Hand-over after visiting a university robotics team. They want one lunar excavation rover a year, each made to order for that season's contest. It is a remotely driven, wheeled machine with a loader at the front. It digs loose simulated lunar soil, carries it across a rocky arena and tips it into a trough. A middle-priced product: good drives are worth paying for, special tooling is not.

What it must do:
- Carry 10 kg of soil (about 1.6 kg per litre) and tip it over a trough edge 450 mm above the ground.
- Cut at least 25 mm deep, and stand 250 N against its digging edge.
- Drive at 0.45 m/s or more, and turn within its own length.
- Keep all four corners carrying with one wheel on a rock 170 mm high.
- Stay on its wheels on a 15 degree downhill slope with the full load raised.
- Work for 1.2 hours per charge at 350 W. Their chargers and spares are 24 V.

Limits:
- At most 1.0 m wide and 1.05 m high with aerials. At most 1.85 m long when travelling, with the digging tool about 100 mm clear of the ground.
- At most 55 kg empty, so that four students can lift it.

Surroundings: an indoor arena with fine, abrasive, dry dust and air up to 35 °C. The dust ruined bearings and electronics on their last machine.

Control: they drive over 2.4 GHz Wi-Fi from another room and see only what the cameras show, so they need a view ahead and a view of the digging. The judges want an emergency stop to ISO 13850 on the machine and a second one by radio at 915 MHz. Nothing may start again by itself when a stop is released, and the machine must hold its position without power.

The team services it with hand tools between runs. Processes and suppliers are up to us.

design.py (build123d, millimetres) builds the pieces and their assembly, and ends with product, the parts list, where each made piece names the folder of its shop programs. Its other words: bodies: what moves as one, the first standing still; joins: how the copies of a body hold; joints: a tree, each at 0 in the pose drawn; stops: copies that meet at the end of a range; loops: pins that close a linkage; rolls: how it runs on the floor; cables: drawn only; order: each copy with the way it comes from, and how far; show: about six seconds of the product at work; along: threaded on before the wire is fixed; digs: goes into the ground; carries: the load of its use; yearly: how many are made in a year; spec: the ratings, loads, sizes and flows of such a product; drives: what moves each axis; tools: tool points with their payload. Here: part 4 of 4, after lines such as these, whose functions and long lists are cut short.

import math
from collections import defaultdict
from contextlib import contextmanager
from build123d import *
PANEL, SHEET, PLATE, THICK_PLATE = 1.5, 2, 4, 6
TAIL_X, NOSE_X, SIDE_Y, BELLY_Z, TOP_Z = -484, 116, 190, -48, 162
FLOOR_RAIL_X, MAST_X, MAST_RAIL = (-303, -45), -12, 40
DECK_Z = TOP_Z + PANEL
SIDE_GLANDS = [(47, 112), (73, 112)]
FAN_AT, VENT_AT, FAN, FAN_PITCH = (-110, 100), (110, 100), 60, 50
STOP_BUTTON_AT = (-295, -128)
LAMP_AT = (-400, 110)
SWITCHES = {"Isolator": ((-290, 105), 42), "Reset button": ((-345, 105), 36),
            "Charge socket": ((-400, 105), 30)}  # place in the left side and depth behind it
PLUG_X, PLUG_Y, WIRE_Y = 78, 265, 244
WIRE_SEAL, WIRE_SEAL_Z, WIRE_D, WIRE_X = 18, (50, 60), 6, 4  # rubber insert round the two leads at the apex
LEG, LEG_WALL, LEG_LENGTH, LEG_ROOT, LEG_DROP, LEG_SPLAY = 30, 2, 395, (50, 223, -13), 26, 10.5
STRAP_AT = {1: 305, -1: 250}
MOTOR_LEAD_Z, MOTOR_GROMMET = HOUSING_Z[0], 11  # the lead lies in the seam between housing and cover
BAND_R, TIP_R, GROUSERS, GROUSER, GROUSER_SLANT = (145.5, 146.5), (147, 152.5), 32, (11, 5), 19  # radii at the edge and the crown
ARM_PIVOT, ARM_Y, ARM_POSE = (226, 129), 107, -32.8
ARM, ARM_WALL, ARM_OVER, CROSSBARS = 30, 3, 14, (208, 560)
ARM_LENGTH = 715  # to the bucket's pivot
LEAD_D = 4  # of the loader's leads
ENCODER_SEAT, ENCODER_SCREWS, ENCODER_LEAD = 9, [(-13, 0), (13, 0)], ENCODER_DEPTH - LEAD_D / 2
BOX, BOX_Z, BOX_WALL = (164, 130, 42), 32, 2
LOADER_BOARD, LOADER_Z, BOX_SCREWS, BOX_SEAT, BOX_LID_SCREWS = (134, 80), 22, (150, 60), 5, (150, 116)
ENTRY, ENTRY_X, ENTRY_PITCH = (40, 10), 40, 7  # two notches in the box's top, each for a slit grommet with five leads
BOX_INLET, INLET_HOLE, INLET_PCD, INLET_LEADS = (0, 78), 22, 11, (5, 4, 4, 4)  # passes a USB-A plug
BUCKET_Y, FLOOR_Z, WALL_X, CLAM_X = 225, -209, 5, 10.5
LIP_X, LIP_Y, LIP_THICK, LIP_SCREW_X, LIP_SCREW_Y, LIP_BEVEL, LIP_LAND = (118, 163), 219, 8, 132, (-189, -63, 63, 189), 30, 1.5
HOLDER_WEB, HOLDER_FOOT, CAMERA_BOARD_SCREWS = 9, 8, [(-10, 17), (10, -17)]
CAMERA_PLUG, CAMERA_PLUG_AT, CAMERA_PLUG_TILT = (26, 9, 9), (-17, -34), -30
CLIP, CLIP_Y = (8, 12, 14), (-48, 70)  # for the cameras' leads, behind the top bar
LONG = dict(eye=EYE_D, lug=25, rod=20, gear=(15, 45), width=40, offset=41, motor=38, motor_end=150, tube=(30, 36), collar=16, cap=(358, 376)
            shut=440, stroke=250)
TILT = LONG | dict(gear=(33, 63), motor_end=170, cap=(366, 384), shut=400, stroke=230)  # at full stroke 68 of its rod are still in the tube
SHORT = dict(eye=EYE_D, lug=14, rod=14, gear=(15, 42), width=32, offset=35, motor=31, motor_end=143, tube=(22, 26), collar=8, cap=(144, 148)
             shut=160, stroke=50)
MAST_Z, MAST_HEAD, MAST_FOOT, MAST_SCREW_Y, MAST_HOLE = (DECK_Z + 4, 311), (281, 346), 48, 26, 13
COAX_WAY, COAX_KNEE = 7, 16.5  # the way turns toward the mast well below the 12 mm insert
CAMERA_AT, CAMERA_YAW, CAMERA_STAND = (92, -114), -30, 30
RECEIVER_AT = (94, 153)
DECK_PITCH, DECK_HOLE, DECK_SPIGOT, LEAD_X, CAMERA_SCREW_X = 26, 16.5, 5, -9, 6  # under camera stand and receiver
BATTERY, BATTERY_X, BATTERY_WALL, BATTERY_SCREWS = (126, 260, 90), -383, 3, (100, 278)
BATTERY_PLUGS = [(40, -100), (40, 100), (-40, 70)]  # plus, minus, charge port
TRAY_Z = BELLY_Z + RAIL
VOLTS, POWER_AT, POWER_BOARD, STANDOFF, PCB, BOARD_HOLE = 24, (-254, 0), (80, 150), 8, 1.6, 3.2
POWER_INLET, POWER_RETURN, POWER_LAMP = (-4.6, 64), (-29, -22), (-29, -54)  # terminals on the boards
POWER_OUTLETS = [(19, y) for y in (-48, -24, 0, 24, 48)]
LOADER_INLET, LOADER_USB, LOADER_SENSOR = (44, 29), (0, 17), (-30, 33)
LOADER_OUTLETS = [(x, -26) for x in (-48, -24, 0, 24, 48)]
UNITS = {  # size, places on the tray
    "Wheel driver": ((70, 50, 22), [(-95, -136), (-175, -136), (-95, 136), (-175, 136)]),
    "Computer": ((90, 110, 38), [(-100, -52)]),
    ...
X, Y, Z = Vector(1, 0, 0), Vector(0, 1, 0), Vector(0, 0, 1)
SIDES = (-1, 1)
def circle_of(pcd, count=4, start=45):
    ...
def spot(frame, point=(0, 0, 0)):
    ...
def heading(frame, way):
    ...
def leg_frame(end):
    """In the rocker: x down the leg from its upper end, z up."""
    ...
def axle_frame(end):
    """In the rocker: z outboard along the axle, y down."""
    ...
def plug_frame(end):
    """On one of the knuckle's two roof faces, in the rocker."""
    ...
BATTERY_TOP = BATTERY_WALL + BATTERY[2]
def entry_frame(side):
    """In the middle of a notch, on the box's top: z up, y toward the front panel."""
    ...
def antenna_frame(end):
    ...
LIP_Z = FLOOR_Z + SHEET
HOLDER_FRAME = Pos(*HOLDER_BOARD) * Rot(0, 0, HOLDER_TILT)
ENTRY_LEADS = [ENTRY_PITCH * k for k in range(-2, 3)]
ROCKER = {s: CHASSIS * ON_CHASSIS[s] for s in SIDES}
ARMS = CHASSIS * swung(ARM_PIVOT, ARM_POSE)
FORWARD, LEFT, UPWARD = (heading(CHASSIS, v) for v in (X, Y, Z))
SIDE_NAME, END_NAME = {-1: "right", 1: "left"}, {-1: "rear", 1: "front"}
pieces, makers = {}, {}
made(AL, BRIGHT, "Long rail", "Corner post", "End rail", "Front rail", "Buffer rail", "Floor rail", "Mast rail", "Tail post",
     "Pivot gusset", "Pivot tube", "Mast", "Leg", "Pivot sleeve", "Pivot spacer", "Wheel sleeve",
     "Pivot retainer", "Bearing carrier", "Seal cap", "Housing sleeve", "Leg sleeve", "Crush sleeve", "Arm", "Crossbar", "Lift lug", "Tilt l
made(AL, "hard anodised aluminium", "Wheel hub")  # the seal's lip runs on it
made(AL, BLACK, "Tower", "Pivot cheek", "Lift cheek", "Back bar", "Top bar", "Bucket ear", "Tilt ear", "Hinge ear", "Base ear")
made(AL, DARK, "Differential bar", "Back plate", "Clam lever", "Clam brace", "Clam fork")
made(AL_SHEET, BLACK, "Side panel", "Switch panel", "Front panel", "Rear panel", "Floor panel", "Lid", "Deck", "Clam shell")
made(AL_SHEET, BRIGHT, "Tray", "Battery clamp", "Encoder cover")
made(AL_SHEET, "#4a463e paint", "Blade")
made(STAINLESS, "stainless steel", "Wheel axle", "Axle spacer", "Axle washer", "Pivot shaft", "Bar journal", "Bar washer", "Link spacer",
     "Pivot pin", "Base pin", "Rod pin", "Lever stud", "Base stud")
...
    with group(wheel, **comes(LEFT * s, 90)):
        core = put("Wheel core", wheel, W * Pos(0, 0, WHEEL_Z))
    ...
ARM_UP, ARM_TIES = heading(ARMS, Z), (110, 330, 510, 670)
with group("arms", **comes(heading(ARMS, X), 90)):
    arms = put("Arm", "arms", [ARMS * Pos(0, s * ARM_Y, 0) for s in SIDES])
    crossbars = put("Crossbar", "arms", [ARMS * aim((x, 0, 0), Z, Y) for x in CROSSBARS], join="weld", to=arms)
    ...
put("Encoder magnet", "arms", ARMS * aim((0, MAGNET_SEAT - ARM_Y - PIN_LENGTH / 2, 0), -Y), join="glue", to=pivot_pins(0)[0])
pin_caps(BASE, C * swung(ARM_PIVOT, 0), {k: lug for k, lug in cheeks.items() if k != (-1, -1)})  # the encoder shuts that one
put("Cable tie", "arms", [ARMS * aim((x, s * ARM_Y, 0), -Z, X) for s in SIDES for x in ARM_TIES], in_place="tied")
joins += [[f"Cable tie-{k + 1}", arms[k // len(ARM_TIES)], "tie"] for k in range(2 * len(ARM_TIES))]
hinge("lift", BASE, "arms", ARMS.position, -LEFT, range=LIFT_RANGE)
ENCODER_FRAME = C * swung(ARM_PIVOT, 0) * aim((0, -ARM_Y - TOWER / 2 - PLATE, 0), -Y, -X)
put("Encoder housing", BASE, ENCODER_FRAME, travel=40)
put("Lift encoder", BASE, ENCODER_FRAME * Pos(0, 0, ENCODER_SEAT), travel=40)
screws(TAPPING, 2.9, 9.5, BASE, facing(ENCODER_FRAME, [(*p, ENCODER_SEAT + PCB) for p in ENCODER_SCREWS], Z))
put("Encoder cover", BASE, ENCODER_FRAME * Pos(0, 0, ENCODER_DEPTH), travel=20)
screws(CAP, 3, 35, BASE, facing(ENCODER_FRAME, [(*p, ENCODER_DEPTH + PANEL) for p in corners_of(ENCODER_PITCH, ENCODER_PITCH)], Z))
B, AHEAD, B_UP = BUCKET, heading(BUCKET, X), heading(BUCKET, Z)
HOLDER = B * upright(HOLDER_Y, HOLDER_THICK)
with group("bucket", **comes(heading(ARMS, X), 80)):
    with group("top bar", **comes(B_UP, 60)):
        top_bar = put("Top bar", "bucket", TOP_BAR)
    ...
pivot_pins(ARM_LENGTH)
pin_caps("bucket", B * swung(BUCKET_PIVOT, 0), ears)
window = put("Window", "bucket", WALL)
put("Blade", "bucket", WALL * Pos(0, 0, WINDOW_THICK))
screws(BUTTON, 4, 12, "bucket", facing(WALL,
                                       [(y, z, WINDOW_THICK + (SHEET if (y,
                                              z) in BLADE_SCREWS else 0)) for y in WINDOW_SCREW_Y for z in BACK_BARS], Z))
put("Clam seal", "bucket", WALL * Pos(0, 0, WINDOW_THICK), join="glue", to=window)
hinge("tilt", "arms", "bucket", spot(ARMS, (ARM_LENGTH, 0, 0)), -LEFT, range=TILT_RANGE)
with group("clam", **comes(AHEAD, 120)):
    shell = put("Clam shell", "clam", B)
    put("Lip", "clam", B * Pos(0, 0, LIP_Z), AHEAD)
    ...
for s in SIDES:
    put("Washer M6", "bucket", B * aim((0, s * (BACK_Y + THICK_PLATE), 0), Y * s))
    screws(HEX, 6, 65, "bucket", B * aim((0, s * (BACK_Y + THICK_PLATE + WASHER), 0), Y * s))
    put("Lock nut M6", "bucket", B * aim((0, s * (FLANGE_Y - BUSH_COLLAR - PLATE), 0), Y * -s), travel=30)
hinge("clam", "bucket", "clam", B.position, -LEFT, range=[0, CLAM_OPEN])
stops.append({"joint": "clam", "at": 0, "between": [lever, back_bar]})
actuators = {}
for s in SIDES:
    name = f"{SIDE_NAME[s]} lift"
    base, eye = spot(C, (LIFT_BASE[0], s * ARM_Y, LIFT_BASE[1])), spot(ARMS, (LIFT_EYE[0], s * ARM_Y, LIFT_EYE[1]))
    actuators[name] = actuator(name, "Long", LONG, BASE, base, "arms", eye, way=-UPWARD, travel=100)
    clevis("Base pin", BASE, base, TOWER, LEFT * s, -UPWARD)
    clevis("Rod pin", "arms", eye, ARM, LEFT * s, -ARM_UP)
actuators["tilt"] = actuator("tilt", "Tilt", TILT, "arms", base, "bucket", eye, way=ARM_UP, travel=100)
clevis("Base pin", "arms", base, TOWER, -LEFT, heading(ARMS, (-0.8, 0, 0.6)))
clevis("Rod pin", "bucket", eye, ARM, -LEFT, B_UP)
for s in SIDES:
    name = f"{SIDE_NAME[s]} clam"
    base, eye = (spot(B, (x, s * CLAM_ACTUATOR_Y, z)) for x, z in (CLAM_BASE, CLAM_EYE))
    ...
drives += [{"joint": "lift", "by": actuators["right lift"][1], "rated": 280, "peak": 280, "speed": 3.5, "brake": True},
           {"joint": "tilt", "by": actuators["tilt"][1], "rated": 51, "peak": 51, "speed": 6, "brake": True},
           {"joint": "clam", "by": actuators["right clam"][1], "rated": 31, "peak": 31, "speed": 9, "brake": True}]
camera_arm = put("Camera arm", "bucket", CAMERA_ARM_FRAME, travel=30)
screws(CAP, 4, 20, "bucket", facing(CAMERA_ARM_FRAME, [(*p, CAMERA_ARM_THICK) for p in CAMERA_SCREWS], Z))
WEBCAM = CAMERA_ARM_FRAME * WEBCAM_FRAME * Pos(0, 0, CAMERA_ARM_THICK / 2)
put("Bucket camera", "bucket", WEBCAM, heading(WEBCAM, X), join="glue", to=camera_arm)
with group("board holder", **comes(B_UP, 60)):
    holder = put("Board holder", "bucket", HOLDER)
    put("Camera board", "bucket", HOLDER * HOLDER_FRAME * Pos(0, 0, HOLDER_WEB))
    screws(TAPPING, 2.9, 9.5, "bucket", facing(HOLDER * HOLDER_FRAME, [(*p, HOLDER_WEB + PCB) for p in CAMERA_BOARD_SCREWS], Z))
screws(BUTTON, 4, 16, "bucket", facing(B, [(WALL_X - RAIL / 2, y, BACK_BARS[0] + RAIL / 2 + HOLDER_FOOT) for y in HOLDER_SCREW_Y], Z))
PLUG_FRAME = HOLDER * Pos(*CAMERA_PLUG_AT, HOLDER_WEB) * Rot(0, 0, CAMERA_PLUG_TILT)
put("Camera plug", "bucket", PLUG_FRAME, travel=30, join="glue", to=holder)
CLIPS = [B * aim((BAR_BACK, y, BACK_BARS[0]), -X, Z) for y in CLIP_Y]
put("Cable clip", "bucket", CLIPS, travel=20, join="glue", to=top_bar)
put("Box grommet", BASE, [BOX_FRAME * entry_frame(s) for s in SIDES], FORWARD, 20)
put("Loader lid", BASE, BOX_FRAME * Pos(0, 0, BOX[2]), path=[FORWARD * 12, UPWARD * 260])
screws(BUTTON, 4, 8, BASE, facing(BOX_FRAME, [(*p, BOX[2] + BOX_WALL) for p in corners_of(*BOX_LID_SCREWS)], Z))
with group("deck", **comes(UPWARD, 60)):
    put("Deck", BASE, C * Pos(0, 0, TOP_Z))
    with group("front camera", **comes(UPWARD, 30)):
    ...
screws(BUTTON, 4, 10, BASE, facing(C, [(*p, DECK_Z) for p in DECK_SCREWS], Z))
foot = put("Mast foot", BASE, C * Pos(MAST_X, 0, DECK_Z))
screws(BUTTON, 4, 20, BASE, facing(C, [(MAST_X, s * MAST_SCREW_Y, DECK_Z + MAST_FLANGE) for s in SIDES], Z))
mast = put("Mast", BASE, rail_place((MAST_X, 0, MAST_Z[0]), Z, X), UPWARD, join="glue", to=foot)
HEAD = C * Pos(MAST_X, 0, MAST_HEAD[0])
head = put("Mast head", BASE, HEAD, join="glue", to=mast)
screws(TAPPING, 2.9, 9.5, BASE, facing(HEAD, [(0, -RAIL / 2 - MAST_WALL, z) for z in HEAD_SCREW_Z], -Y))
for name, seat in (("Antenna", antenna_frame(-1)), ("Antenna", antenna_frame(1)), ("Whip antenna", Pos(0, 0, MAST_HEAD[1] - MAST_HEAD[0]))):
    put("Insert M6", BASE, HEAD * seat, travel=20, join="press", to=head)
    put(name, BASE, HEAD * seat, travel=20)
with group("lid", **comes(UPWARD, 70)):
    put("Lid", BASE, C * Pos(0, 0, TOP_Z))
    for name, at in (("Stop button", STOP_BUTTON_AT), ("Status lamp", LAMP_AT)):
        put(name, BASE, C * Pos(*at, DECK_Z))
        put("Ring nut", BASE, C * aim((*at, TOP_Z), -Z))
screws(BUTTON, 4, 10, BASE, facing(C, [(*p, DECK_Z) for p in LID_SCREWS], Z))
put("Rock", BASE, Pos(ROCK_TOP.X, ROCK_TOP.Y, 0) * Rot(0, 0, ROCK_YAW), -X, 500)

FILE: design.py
# ======== Wiring ========
# The loops at the knuckles and along the arms lie outside
# 24 V battery rail: 20 Ah pack through the 40 A main fuse and the isolator in the left side to two contactors in series, all 6 mm2. The pack is charged in
#   place, with the isolator off, through the socket beside it and the pack's own fused 5 A port (1 mm2).
# 24 V logic rail: from the contactors' inlet in 6 mm2 to the 5 A logic fuse, and only behind that in 1 mm2 to converter and stop loop; 1.7 A.
# 24 V drive rail: from the contactors to the power board, 15 A running and 32 A peak. The board fuses four wheel drivers (6 A peak each with
#   the brake, 10 A fuse, 1.5 mm2), the loader board (8 A peak, 10 A fuse, 1.5 mm2) and the status lamp.
# 12 V rail: converter, 5 A, for computer, router and fan. 5 V rails: the computer's USB ports for three cameras and the inertial sensor;
#   the loader board's controller, on a 9 V 1 A regulator, for the five actuators' potentiometers and the lift encoder.
# Stop loop: logic fuse, stop button, remote stop receiver and both contactors' closing contacts in series, then both coils side by side. Either
#   stop drops both contactors, each of which cuts the drive rail, and the wheel brakes fall in. They hold themselves, so they stay open when the
#   stop is released, until the reset button bridges the closing contacts (ISO 13850). It does so through both mirror contacts, which a weld keeps
#   open. On the power board 1 mF behind 5 ohm feeds the coils while the contacts change over, and lets them drop 0.15 s late. The coils' voltage,
#   through a divider, tells the computer, which zeroes all commands and waits for new ones. Drivers and loader board also stop after two missed
#   commands, 100 ms apart.
# Lid: stop button and lamp end in one plug on the tray, on leads that let the lid be lifted 200 mm to reach it.
# Wheel motors: one driver each on the CAN bus, which also releases the brake; phases (0.75 mm2), brake, Hall and encoder lines share one cable
#   through a gland, the knuckle and its plug. With the bucket raised the drivers limit a turn to 14 N m a wheel, so the rear wheels stay down,
#   and the speed to 0.1 m/s, so that a stop on a slope does not tip the rover.
# Actuators: one H-bridge each on the loader board, which limits lift and tilt to 2.1 A and the clam to 0.78 A, their rated push. Their own end
#   switches stop them, and their screws lock them without power. The controller reads all five potentiometers, keeps each pair in step, and stops
#   both if one lags by 2 mm. The clam shuts at its current limit, at half speed over the last 3 mm, and each side is cut off once its
#   potentiometer has stood for 0.2 s. A lift actuator has a red lead for its motor and a yellow one for its potentiometer; the others' one lead
#   carries both.
# Leads to the bucket are gripped at the box, at each tie and behind the top bar, and cross both pivots in loops about their axes.
# A lead that is drawn as one cable holds all the cores of its part
cables = []


def cable(d, finish, *legs):
    """legs: (body, frame, points); a point may carry its direction, else it follows its neighbours."""
    stations = [(body, spot(frame, p[:3]), heading(frame, p[3]) if len(p) > 3 else None) for body, frame, points in legs for p in points]
    through = []
    for k, (body, at, way) in enumerate(stations):
        near = [(b[1] - a[1]).normalized() for a, b in zip(stations[max(k - 1, 0):k + 1], stations[max(k - 1, 0) + 1:k + 2])]
        through.append([body, at, (way or sum(near, Vector())).normalized()])
    cables.append({"d": d, "finish": finish, "through": through})


def arch(d, finish, a, b, height):
    """From one terminal up, across and down to another."""
    cable(d, finish, (BASE, C, [(*a, Z), ((a[0] + b[0]) / 2, (a[1] + b[1]) / 2, height), (*b, -Z)]))


def terminal(name, along=0, copy=0):
    size, spots = UNITS[name]
    return spots[copy][0] + along, spots[copy][1], TRAY_Z + SHEET + size[2]


def power_terminal(x, y):
    return POWER_AT[0] + x, POWER_AT[1] + y, TRAY_Z + STANDOFF + PCB


def loader_terminal(x, y):
    return x, LOADER_Z + y, STANDOFF + PCB


RED, JACKET, GREY, YELLOW = "#d8281e rubber", "black rubber", "#77797c rubber", "#e6b822 rubber"
PLUS, MINUS, CHARGE_PORT = [(BATTERY_X + x, y, BELLY_Z + BATTERY_TOP + 8) for x, y in BATTERY_PLUGS]


def switch_tail(name, along=0):
    (x, z), depth = SWITCHES[name]
    return x + along, SIDE_Y + PANEL - depth, z


arch(6, RED, PLUS, terminal("Main fuse", -28), 85)
cable(6, RED, (BASE, C, [(*terminal("Main fuse", 28), Z), (-240, -70, 70), (-290, 60, 105), (*switch_tail("Isolator", -5), Y)]))
cable(6, RED, (BASE, C, [(*switch_tail("Isolator", 5), -Y), (-262, 112, 96), (-215, 100, 92), (*terminal("Contactor", -10, 1), -Z)]))
arch(6, RED, terminal("Contactor", -20, 1), terminal("Contactor", 18), 66)
arch(4, YELLOW, terminal("Contactor", -26, 1), terminal("Contactor", 25), 57)
arch(6, RED, terminal("Contactor", -22), power_terminal(POWER_INLET[0] - 3.6, POWER_INLET[1]), 60)
arch(6, JACKET, MINUS, power_terminal(POWER_INLET[0] + 3.6, POWER_INLET[1]), 84)
cable(5, JACKET, (BASE, C, [(*switch_tail("Charge socket"), -Y), (-412, 108, 102), (*CHARGE_PORT, -Z)]))
arch(6, RED, terminal("Contactor", -3, 1), terminal("Logic fuse", -12), 50)
arch(3, RED, terminal("Logic fuse", 12), terminal("Converter", -12), 35)
arch(3, JACKET, power_terminal(POWER_RETURN[0] - 4, POWER_RETURN[1]), terminal("Converter", -4), 45)
arch(3, JACKET, power_terminal(POWER_RETURN[0] + 4, POWER_RETURN[1]), terminal("Contactor", -6), 62)
arch(4, JACKET, terminal("Converter", 5), terminal("Computer", -35), 45)
arch(4, JACKET, terminal("Converter", 13), terminal("Router", -30), 60)
arch(5, GREY, terminal("Computer", 10), terminal("Router", 10), 62)
arch(3, GREY, terminal("Computer", -22), terminal("Inertial sensor"), 72)
cable(3, JACKET, (BASE, C, [(*terminal("Converter", 0), Z), (-250, -70, 110), (-400, -85, 115),
                            (TAIL_X + 25, FAN_AT[0] + 22, FAN_AT[1] + 15, -X)]))
BUTTON_TAIL, LAMP_TAIL, RECEIVER_TAIL = (*STOP_BUTTON_AT, DECK_Z - 45), (*LAMP_AT, DECK_Z - 36), (RECEIVER_AT[0] + LEAD_X, RECEIVER_AT[1],
        DECK_Z - DECK_SPIGOT)
arch(3, YELLOW, terminal("Logic fuse", 5), terminal("Lid plug", 15), 55)
cable(4, YELLOW, (BASE, C, [(*terminal("Lid plug", -6), Z), (-225, -100, 70), (-160, -110, 95), (-120, -135, 95), (-160, -158, 90),
                            (-255, -145, 80), (*BUTTON_TAIL, Z)]))
cable(3, YELLOW, (BASE, C, [(*terminal("Lid plug", 8), Z), (-225, -75, 92), (-60, 60, 122), (55, 130, 118),
                            (RECEIVER_TAIL[0], RECEIVER_TAIL[1] - 2, RECEIVER_TAIL[2], Z)]))
cable(4, YELLOW, (BASE, C, [(*switch_tail("Reset button"), -Y), (-325, 134, 92), (-285, 128, 70), (*terminal("Contactor", -13), -Z)]))
arch(3, GREY, terminal("Contactor", 12), terminal("Computer", -28), 105)
cable(3, YELLOW, (BASE, C, [(RECEIVER_TAIL[0], RECEIVER_TAIL[1] + 2, RECEIVER_TAIL[2], -Z), (40, 150, 130), (-190, 135, 115),
                            (*terminal("Contactor", 6), -Z)]))
cable(3, JACKET, (BASE, C, [(RECEIVER_TAIL[0] - 3, *RECEIVER_TAIL[1:], -Z), (30, 140, 122), (-190, 90, 104),
                            (*power_terminal(*POWER_RETURN), -Z)]))
arch(3, JACKET, power_terminal(*POWER_LAMP), terminal("Lid plug", -15), 25)
cable(3, JACKET, (BASE, C, [(*terminal("Lid plug", 1), Z), (-262, -100, 75), (-330, -110, 105), (-410, -60, 100), (-400, 60, 100),
                            (*LAMP_TAIL, Z)]))
for k, (outlet, height) in enumerate(zip((1, 0, 3, 4), (75, 48, 75, 48))):
    arch(5, JACKET, power_terminal(*POWER_OUTLETS[outlet]), terminal("Wheel driver", -24, k), height)
arch(3, GREY, terminal("Computer", -8), terminal("Wheel driver", 0, 0), 48)
for a, b, height in ((0, 1, 30), (1, 3, 88), (3, 2, 30)):
    arch(3, GREY, terminal("Wheel driver", -8, a), terminal("Wheel driver", 6, b), height)

# Wheel motors
for s in SIDES:
    R, rocker = ROCKER[s], f"{SIDE_NAME[s]} rocker"
    for fore, (x, z) in zip(SIDES, SIDE_GLANDS):
        e, start = s * fore, terminal("Wheel driver", 24, 1 + s + (fore < 0))
        cable(WIRE_D, RED if fore < 0 else JACKET,
              (BASE, C, [(*start, Z), (start[0] + 50, s * 125, 70 - 12 * fore), (x - 30, s * (115 - 12 * fore), z - 4 - 6 * fore),
                         (x, s * (SIDE_Y - 25), z, Y * s), (x, s * (SIDE_Y + 26), z, Y * s),
                         (x - 24 - 6 * fore, s * (WIRE_Y + 6), z + 5 + 4 * fore)]),
              (rocker, R, [(e * WIRE_X, WIRE_Y, 78, -Z), (e * WIRE_X, WIRE_Y, WIRE_SEAL_Z[0] + 1, -Z),
                           (e * 22, WIRE_Y + 4, 35, (e, 0.3, -0.25)), (e * 50, WIRE_Y + 13, 21), (e * 71, PLUG_Y, 12.5)]))
        loop = [(145, 258, 90), (215, 244, 60), (282, 238, 10), (292, 252, -45), (284, 266, -92)] if fore > 0 else [(130, 264, 102),
                (185, 262, 110), (232, 262, 80), (218, 260, 30), (184, 253, -4), (186, 251, -44)]
        cable(7, JACKET, (rocker, R * plug_frame(e), [(0, 0, 44, Z)]), (rocker, R, [(e * x, y, z) for x, y, z in loop]),
              (rocker, R * leg_frame(e), [(STRAP_AT[fore] + x, 0, LEG / 2 + 4.2, X) for x in (-20, 20)]),
              (rocker, R * axle_frame(e), [(-e * 34, -112, -20), (0, -60, MOTOR_LEAD_Z, Y), (0, -35, MOTOR_LEAD_Z, Y)]))

# Deck and mast
CAMERA_TAIL = (CAMERA_AT[0] + LEAD_X, CAMERA_AT[1])
cable(4, GREY, (BASE, C, [(*terminal("Computer", 36), Z), (-10, -70, 75), (60, -95, 125), (*CAMERA_TAIL, TOP_Z - 8, Z),
                          (*CAMERA_TAIL, DECK_Z + CAMERA_STAND, Z)]))
for e in SIDES:
    knee = spot(antenna_frame(e), (0, 0, -COAX_KNEE))
    cable(2.5, JACKET, (BASE, C, [(*terminal("Router", 28 + 5 * e), Z), (MAST_X + 3.2 * e, 0, 125, Z), (MAST_X + 3.2 * e, 0, MAST_Z[1] - 2, Z)]),
          (BASE, HEAD, [(12 * e, 0, knee.Z + 0.5, X * e), (knee.X - 6 * e, 0, knee.Z, X * e)]), (BASE, HEAD * antenna_frame(e), [(0, 0, -9, Z)]))
cable(2.5, JACKET, (BASE, C, [(RECEIVER_TAIL[0] + 3, *RECEIVER_TAIL[1:], -Z), (30, 60, 105), (MAST_X, 3.2, 132, Z),
                              (MAST_X, 3.2, MAST_Z[1], Z), (MAST_X, 0, MAST_HEAD[1] - 9, Z)]))


# Loader
def inlet(k):
    x, y = circle_of(INLET_PCD)[k]
    return [(BOX_INLET[0] + x, BOX_INLET[1] + y, z, Z) for z in (-12, 6)]


def outlet(s, k):
    """Through the grommet in the box's top; k counts from the middle outward."""
    return BASE, BOX_FRAME * entry_frame(s), [(s * ENTRY_LEADS[k], 0, z, Z) for z in (-10, 6)]


def from_board(x, y, s, k):
    """Off a plug of the board, and up behind the lid."""
    return BASE, FRONT, [(*loader_terminal(x, y), Z), ((x + s * (ENTRY_X + ENTRY_LEADS[k])) / 2, LOADER_Z + y + 22, BOX[2] - 7)]


def over_pivot(s, k):
    """The loop that takes up the lift: it arches over the axis."""
    y = s * (ENTRY_X + ENTRY_LEADS[k] + 22)
    return (BASE, C, [(178, y - s * 12, 145)]), ("arms", ARMS, [(-8, y, 24), (45, y + s * 8, 4)])


def under_arm(s, offset):
    """Down under the arm, and then along the ties."""
    y = s * (ARM_Y + offset)
    return "arms", ARMS, [(75, y - s * 16, -ARM / 2 - 10), *[(x, y, -ARM / 2 - 2.8, X) for x in ARM_TIES]]


def up_bucket(s, clip):
    """From the last tie round the bucket's axis to a clip."""
    y = CLIP_Y[s > 0]
    return (("arms", ARMS, [(ARM_LENGTH - 29, s * 90, -28), (ARM_LENGTH - 6, (y + s * 66) / 2, -16)]), ("bucket", B, [(-40, y, -128)]),
            ("bucket", clip, [(x, 0, CLIP[0] / 2, X) for x in (-10, 10)]))


cable(5, JACKET, (BASE, C, [(*power_terminal(*POWER_OUTLETS[2]), Z), (-150, 4, 80), (0, 4, 84)]),
      (BASE, FRONT, [*inlet(0), (22, 72, 29), (*loader_terminal(*LOADER_INLET), -Z)]))
cable(LEAD_D, GREY, (BASE, C, [(*terminal("Computer", 28), Z), (-10, -25, 68)]),
      (BASE, FRONT, [*inlet(1), (12, 76, 26), (30, 56, 21), (LOADER_USB[0] + 4, LOADER_Z + LOADER_USB[1], STANDOFF + PCB + 4, -X)]))
for k, name in enumerate(("right lift", "right clam", "tilt", "left clam", "left lift")):
    s, frame, size = -1 if k < 2 else 1, actuators[name][0], SHORT if "clam" in name else LONG
    side = size["width"] / 2
    if "lift" in name:
        for colour, place, apart in ((RED, 0, -3), (YELLOW, 1, 3)):
            y = s * (ENTRY_X + ENTRY_LEADS[place])
            cable(LEAD_D, colour, from_board(*LOADER_OUTLETS[k], s, place), outlet(s, place),
                  (BASE, C, [(176, y, 120), (222, y + s * 14, 84), (232 + apart, s * (60 + apart), 10)]),
                  (f"{name} case", frame, [(30 + apart, -s * (side + 22), 48, Y * s), (30 + apart, -s * side, 45, Y * s)]))
    elif name == "tilt":
        cable(LEAD_D, JACKET, from_board(*LOADER_OUTLETS[k], s, 2), outlet(s, 2), *over_pivot(s, 0), ("arms", ARMS, [(130, 55, 16), (200, 46, 40)]),
              ("tilt case", frame, [(40, side + 12, 38), (70, side + 6, 63, X), (89, side + 6, 42, -Z), (80, side, 22),
                                    (TILT["gear"][1], side - 4, 19, -X)]))
    else:
        cable(LEAD_D, JACKET, from_board(*LOADER_OUTLETS[k], s, 3), outlet(s, 3), *over_pivot(s, 3), under_arm(s, 2.2),
              ("arms", ARMS, [(ARM_LENGTH - 29, s * (ARM_Y + 17), -28), (ARM_LENGTH, s * (ARM_Y + 42), 0)]),
              (f"{name} case", frame, [(30, -s * (side + 12), 33), (28, -s * side, 35, Y * s)]))
for s, port, k, clip in zip(SIDES, (20, 2), (2, 3), CLIPS):
    end = ((("bucket", B, [(-8, -56, -22), (22, -64, 18)]), ("bucket", WEBCAM, [(8, 0, 15, -Z)])) if s < 0 else
           (("bucket", B, [(-32, 94, -34), (-44, 122, -26)]), ("bucket", PLUG_FRAME, [(-CAMERA_PLUG[0] / 2, 0, CAMERA_PLUG[2] / 2, X)])))
    cable(LEAD_D, JACKET, (BASE, C, [(*terminal("Computer", port), Z), (-18, -14 + 4 * s, 74 + 18 * s)]),
          (BASE, FRONT, [*inlet(k), (s * 20, 62, 27), (s * 42, 62, 35)]), outlet(s, 4), *over_pivot(s, 4), under_arm(s, -2.2),
          *up_bucket(s, clip), *end)
cable(2.5, JACKET, ("bucket", PLUG_FRAME, [(-6, 0, CAMERA_PLUG[2], Z)]),
      ("bucket", HOLDER * HOLDER_FRAME, [(-16, -21, 26), (-6, -17, HOLDER_WEB + PCB + 5, -Z)]))
cable(LEAD_D, GREY, (BASE, FRONT, [(*loader_terminal(*LOADER_SENSOR), Z)]), outlet(-1, 2),
      (BASE, C, [(170, -42, 118), (188, -56, 92), (192, -100, 60), (212, -148, 56)]),
      (BASE, ENCODER_FRAME, [(0, 48, ENCODER_LEAD, -Y), (0, 24, ENCODER_LEAD, -Y), (0, 8, ENCODER_SEAT + PCB + 6)]))

def copies(name):
    shape = makers[name]()
    return [place * shape for place in places[name]]


if __name__ == "__main__":
    assembly = Compound(children=[
        *copies("Long rail"),  # Long rail
        *copies("End rail"),  # End rail
        *copies("Front rail"),  # Front rail
        *copies("Floor rail"),  # Floor rail
        *copies("Corner post"),  # Corner post
        *copies("Pivot gusset"),  # Pivot gusset
        *copies("Pivot tube"),  # Pivot tube
        *copies("Tail post"),  # Tail post
        *copies("Buffer rail"),  # Buffer rail
        *copies("Mast rail"),  # Mast rail
        *copies("Rivet nut"),  # Rivet nut
        *copies("Pivot shaft"),  # Pivot shaft
        *copies("Cap screw M6x50"),  # Cap screw M6x50
        *copies("Lock nut M6"),  # Lock nut M6
        *copies("Floor panel"),  # Floor panel
        *copies("Button screw M4x10"),  # Button screw M4x10
        *copies("Tray"),  # Tray
        *copies("Standoff"),  # Standoff
        *copies("Power board"),  # Power board
        *copies("Button screw M3x6"),  # Button screw M3x6
        *copies("Wheel driver"),  # Wheel driver
        *copies("Computer"),  # Computer
        *copies("Router"),  # Router
        *copies("Converter"),  # Converter
        *copies("Inertial sensor"),  # Inertial sensor
        *copies("Logic fuse"),  # Logic fuse
        *copies("Main fuse"),  # Main fuse
        *copies("Lid plug"),  # Lid plug
        *copies("Contactor"),  # Contactor
        *copies("Front panel"),  # Front panel
        *copies("Clinch nut"),  # Clinch nut
        *copies("Panel grommet"),  # Panel grommet
        *copies("Loader board"),  # Loader board
        *copies("Loader box"),  # Loader box
        *copies("Insert M4"),  # Insert M4
        *copies("Cap screw M4x10"),  # Cap screw M4x10
        *copies("Rear panel"),  # Rear panel
        *copies("Fan"),  # Fan
        *copies("Outlet filter"),  # Outlet filter
        *copies("Buffer"),  # Buffer
        *copies("Washer M8"),  # Washer M8
        *copies("Cap screw M8x35"),  # Cap screw M8x35
        *copies("Tower"),  # Tower
        *copies("Pivot cheek"),  # Pivot cheek
        *copies("Lift cheek"),  # Lift cheek
        *copies("Pivot bush"),  # Pivot bush
        *copies("Felt ring"),  # Felt ring
        *copies("Crush sleeve"),  # Crush sleeve
        *copies("Cap screw M8x50"),  # Cap screw M8x50
        *copies("Battery box"),  # Battery box
        *copies("Button screw M4x8"),  # Button screw M4x8
        *copies("Battery"),  # Battery
        *copies("Battery clamp"),  # Battery clamp
        *copies("Battery pad"),  # Battery pad
        *copies("Side panel"),  # Side panel
        *copies("Gland"),  # Gland
        *copies("Thin nut M12"),  # Thin nut M12
        *copies("Switch panel"),  # Switch panel
        *copies("Isolator"),  # Isolator
        *copies("Ring nut"),  # Ring nut
        *copies("Reset button"),  # Reset button
        *copies("Charge socket"),  # Charge socket
        *copies("Knuckle"),  # Knuckle
        *copies("Insert M5"),  # Insert M5
        *copies("Knuckle seal"),  # Knuckle seal
        *copies("Motor plug"),  # Motor plug
        *copies("Thin nut M16"),  # Thin nut M16
        *copies("Leg"),  # Leg
        *copies("Leg plug"),  # Leg plug
        *copies("Leg sleeve"),  # Leg sleeve
        *copies("Cable strap"),  # Cable strap
        *copies("Housing front right"),  # Housing front right
        *copies("Housing sleeve"),  # Housing sleeve
        *copies("Bearing carrier"),  # Bearing carrier
        *copies("Wheel axle"),  # Wheel axle
        *copies("Inner ring 6002"),  # Inner ring 6002
        *copies("Outer ring 6002"),  # Outer ring 6002
        *copies("Axle spacer"),  # Axle spacer
        *copies("Cap screw M5x40"),  # Cap screw M5x40
        *copies("Gear motor"),  # Gear motor
        *copies("Motor shaft"),  # Motor shaft
        *copies("Seal cap"),  # Seal cap
        *copies("Shaft seal"),  # Shaft seal
        *copies("Cap screw M5x75"),  # Cap screw M5x75
        *copies("Set screw"),  # Set screw
        *copies("Blanking plug"),  # Blanking plug
        *copies("Key"),  # Key
        *copies("Wheel hub"),  # Wheel hub
        *copies("Axle washer"),  # Axle washer
        *copies("Cap screw M6x16"),  # Cap screw M6x16
        *copies("Motor grommet"),  # Motor grommet
        *copies("Motor cover"),  # Motor cover
        *copies("Cap screw M4x12"),  # Cap screw M4x12
        *copies("Housing rear right"),  # Housing rear right
        *copies("Pivot sleeve"),  # Pivot sleeve
        *copies("Inner ring 6005"),  # Inner ring 6005
        *copies("Outer ring 6005"),  # Outer ring 6005
        *copies("Pivot seal"),  # Pivot seal
        *copies("Pivot spacer"),  # Pivot spacer
        *copies("Pivot retainer"),  # Pivot retainer
        *copies("Cap screw M5x16"),  # Cap screw M5x16
        *copies("Thick washer M10"),  # Thick washer M10
        *copies("Cap screw M10x20"),  # Cap screw M10x20
        *copies("Knuckle cover"),  # Knuckle cover
        *copies("Tapping screw 9.5"),  # Tapping screw 9.5
        *copies("Housing rear left"),  # Housing rear left
        *copies("Housing front left"),  # Housing front left
        *copies("Bar journal"),  # Bar journal
        *copies("Bar seal"),  # Bar seal
        *copies("Differential bar"),  # Differential bar
        *copies("Bar bush"),  # Bar bush
        *copies("Bar washer"),  # Bar washer
        *copies("Cap screw M10x40"),  # Cap screw M10x40
        *copies("Link rod"),  # Link rod
        *copies("Thin nut M6"),  # Thin nut M6
        *copies("Rod end"),  # Rod end
        *copies("Rod end ball"),  # Rod end ball
        *copies("Link spacer"),  # Link spacer
        *copies("Cap screw M6x35"),  # Cap screw M6x35
        *copies("Washer M6"),  # Washer M6
        *copies("Cap screw M6x70"),  # Cap screw M6x70
        *copies("Wheel core"),  # Wheel core
        *copies("Wheel sleeve"),  # Wheel sleeve
        *copies("Tread right hand"),  # Tread right hand
        *copies("Button screw M6x25"),  # Button screw M6x25
        *copies("Tread left hand"),  # Tread left hand
        *copies("Arm"),  # Arm
        *copies("Crossbar"),  # Crossbar
        *copies("Tilt lug"),  # Tilt lug
        *copies("Lift lug"),  # Lift lug
        *copies("Pivot pin"),  # Pivot pin
        *copies("Spring pin"),  # Spring pin
        *copies("Encoder magnet"),  # Encoder magnet
        *copies("Pin cap"),  # Pin cap
        *copies("Cable tie"),  # Cable tie
        *copies("Encoder housing"),  # Encoder housing
        *copies("Lift encoder"),  # Lift encoder
        *copies("Encoder cover"),  # Encoder cover
        *copies("Cap screw M3x35"),  # Cap screw M3x35
        *copies("Top bar"),  # Top bar
        *copies("Back bar"),  # Back bar
        *copies("Back plate"),  # Back plate
        *copies("Tilt ear"),  # Tilt ear
        *copies("Bucket ear"),  # Bucket ear
        *copies("Hinge ear"),  # Hinge ear
        *copies("Base ear"),  # Base ear
        *copies("Window"),  # Window
        *copies("Blade"),  # Blade
        *copies("Clam seal"),  # Clam seal
        *copies("Button screw M4x12"),  # Button screw M4x12
        *copies("Clam shell"),  # Clam shell
        *copies("Lip"),  # Lip
        *copies("Button screw M5x10"),  # Button screw M5x10
        *copies("Clam lever"),  # Clam lever
        *copies("Clam brace"),  # Clam brace
        *copies("Clam fork"),  # Clam fork
        *copies("Hex bolt M6x16"),  # Hex bolt M6x16
        *copies("Clam sleeve"),  # Clam sleeve
        *copies("Hex bolt M6x65"),  # Hex bolt M6x65
        *copies("Long actuator case"),  # Long actuator case
        *copies("Long actuator cap"),  # Long actuator cap
        *copies("Long actuator rod"),  # Long actuator rod
        *copies("Eye spacer"),  # Eye spacer
        *copies("Base pin"),  # Base pin
        *copies("Clip 6"),  # Clip 6
        *copies("Rod pin"),  # Rod pin
        *copies("Tilt actuator case"),  # Tilt actuator case
        *copies("Tilt actuator cap"),  # Tilt actuator cap
        *copies("Tilt actuator rod"),  # Tilt actuator rod
        *copies("Base stud"),  # Base stud
        *copies("Lever stud"),  # Lever stud
        *copies("Short actuator case"),  # Short actuator case
        *copies("Short actuator cap"),  # Short actuator cap
        *copies("Short actuator rod"),  # Short actuator rod
        *copies("Camera arm"),  # Camera arm
        *copies("Cap screw M4x20"),  # Cap screw M4x20
        *copies("Bucket camera"),  # Bucket camera
        *copies("Board holder"),  # Board holder
        *copies("Camera board"),  # Camera board
        *copies("Button screw M4x16"),  # Button screw M4x16
        *copies("Camera plug"),  # Camera plug
        *copies("Cable clip"),  # Cable clip
        *copies("Box grommet"),  # Box grommet
        *copies("Loader lid"),  # Loader lid
        *copies("Deck"),  # Deck
        *copies("Camera stand"),  # Camera stand
        *copies("Front camera"),  # Front camera
        *copies("Camera lens"),  # Camera lens
        *copies("Stop receiver"),  # Stop receiver
        *copies("Mast foot"),  # Mast foot
        *copies("Button screw M4x20"),  # Button screw M4x20
        *copies("Mast"),  # Mast
        *copies("Mast head"),  # Mast head
        *copies("Insert M6"),  # Insert M6
        *copies("Antenna"),  # Antenna
        *copies("Whip antenna"),  # Whip antenna
        *copies("Lid"),  # Lid
        *copies("Stop button"),  # Stop button
        *copies("Status lamp"),  # Status lamp
        *copies("Rock"),  # Rock
    ])

PAYLOAD, PUSH = 10, 200  # kg in the bucket; how far it drives the lip into the soil
product = {
    "name": "Lunar excavation rover",
    "yearly": 1,
    "pieces": pieces,
    "bodies": dict(bodies),
    "joins": joins,
    "joints": joints,
    "stops": stops,
    "loops": loops,
    "drives": drives,
    "tools": [{"on": shell, "at": spot(B, (70, 0, FLOOR_Z + 60)), "payload_kg": PAYLOAD}],
    "digs": [shell, "Lip-1"],
    "rolls": {"along": Vector(FORWARD.X, FORWARD.Y, 0).normalized(),
              "wheels": [[wheel, tyre] for wheel, tyre in tyres.items() if wheel != "front right wheel"]},
    "cables": cables,
    "order": open_steps[0],
    "show": [{"move": {"lift": -17, "tilt": -6}, "seconds": 0.9},
             {"move": {"roll": PUSH, "front right wheel": math.degrees(PUSH / TIP_R[1])}, "seconds": 1.1},
             {"move": {"lift": -8, "tilt": 15}, "seconds": 0.7},
             {"move": {"lift": 38, "tilt": -25}, "seconds": 1.3},
             {"move": {"clam": 55, "tilt": -65}, "seconds": 1.2},
             {"move": {"clam": 0, "tilt": 0, "lift": 0, "roll": 0, "front right wheel": 0}, "seconds": 1.3}],
    "carries": [{"on": [shell], "newtons": 9.81 * PAYLOAD}],
    "spec": {"grams": 45000, "volts": VOLTS, "watts": 350, "run_hours": 1.2,  # the mass is an estimate
             "loads": [{"on": "Lip-1", "newtons": 250, "way": -AHEAD, "at": spot(B, (LIP_X[1], 0, LIP_Z))}]},
}
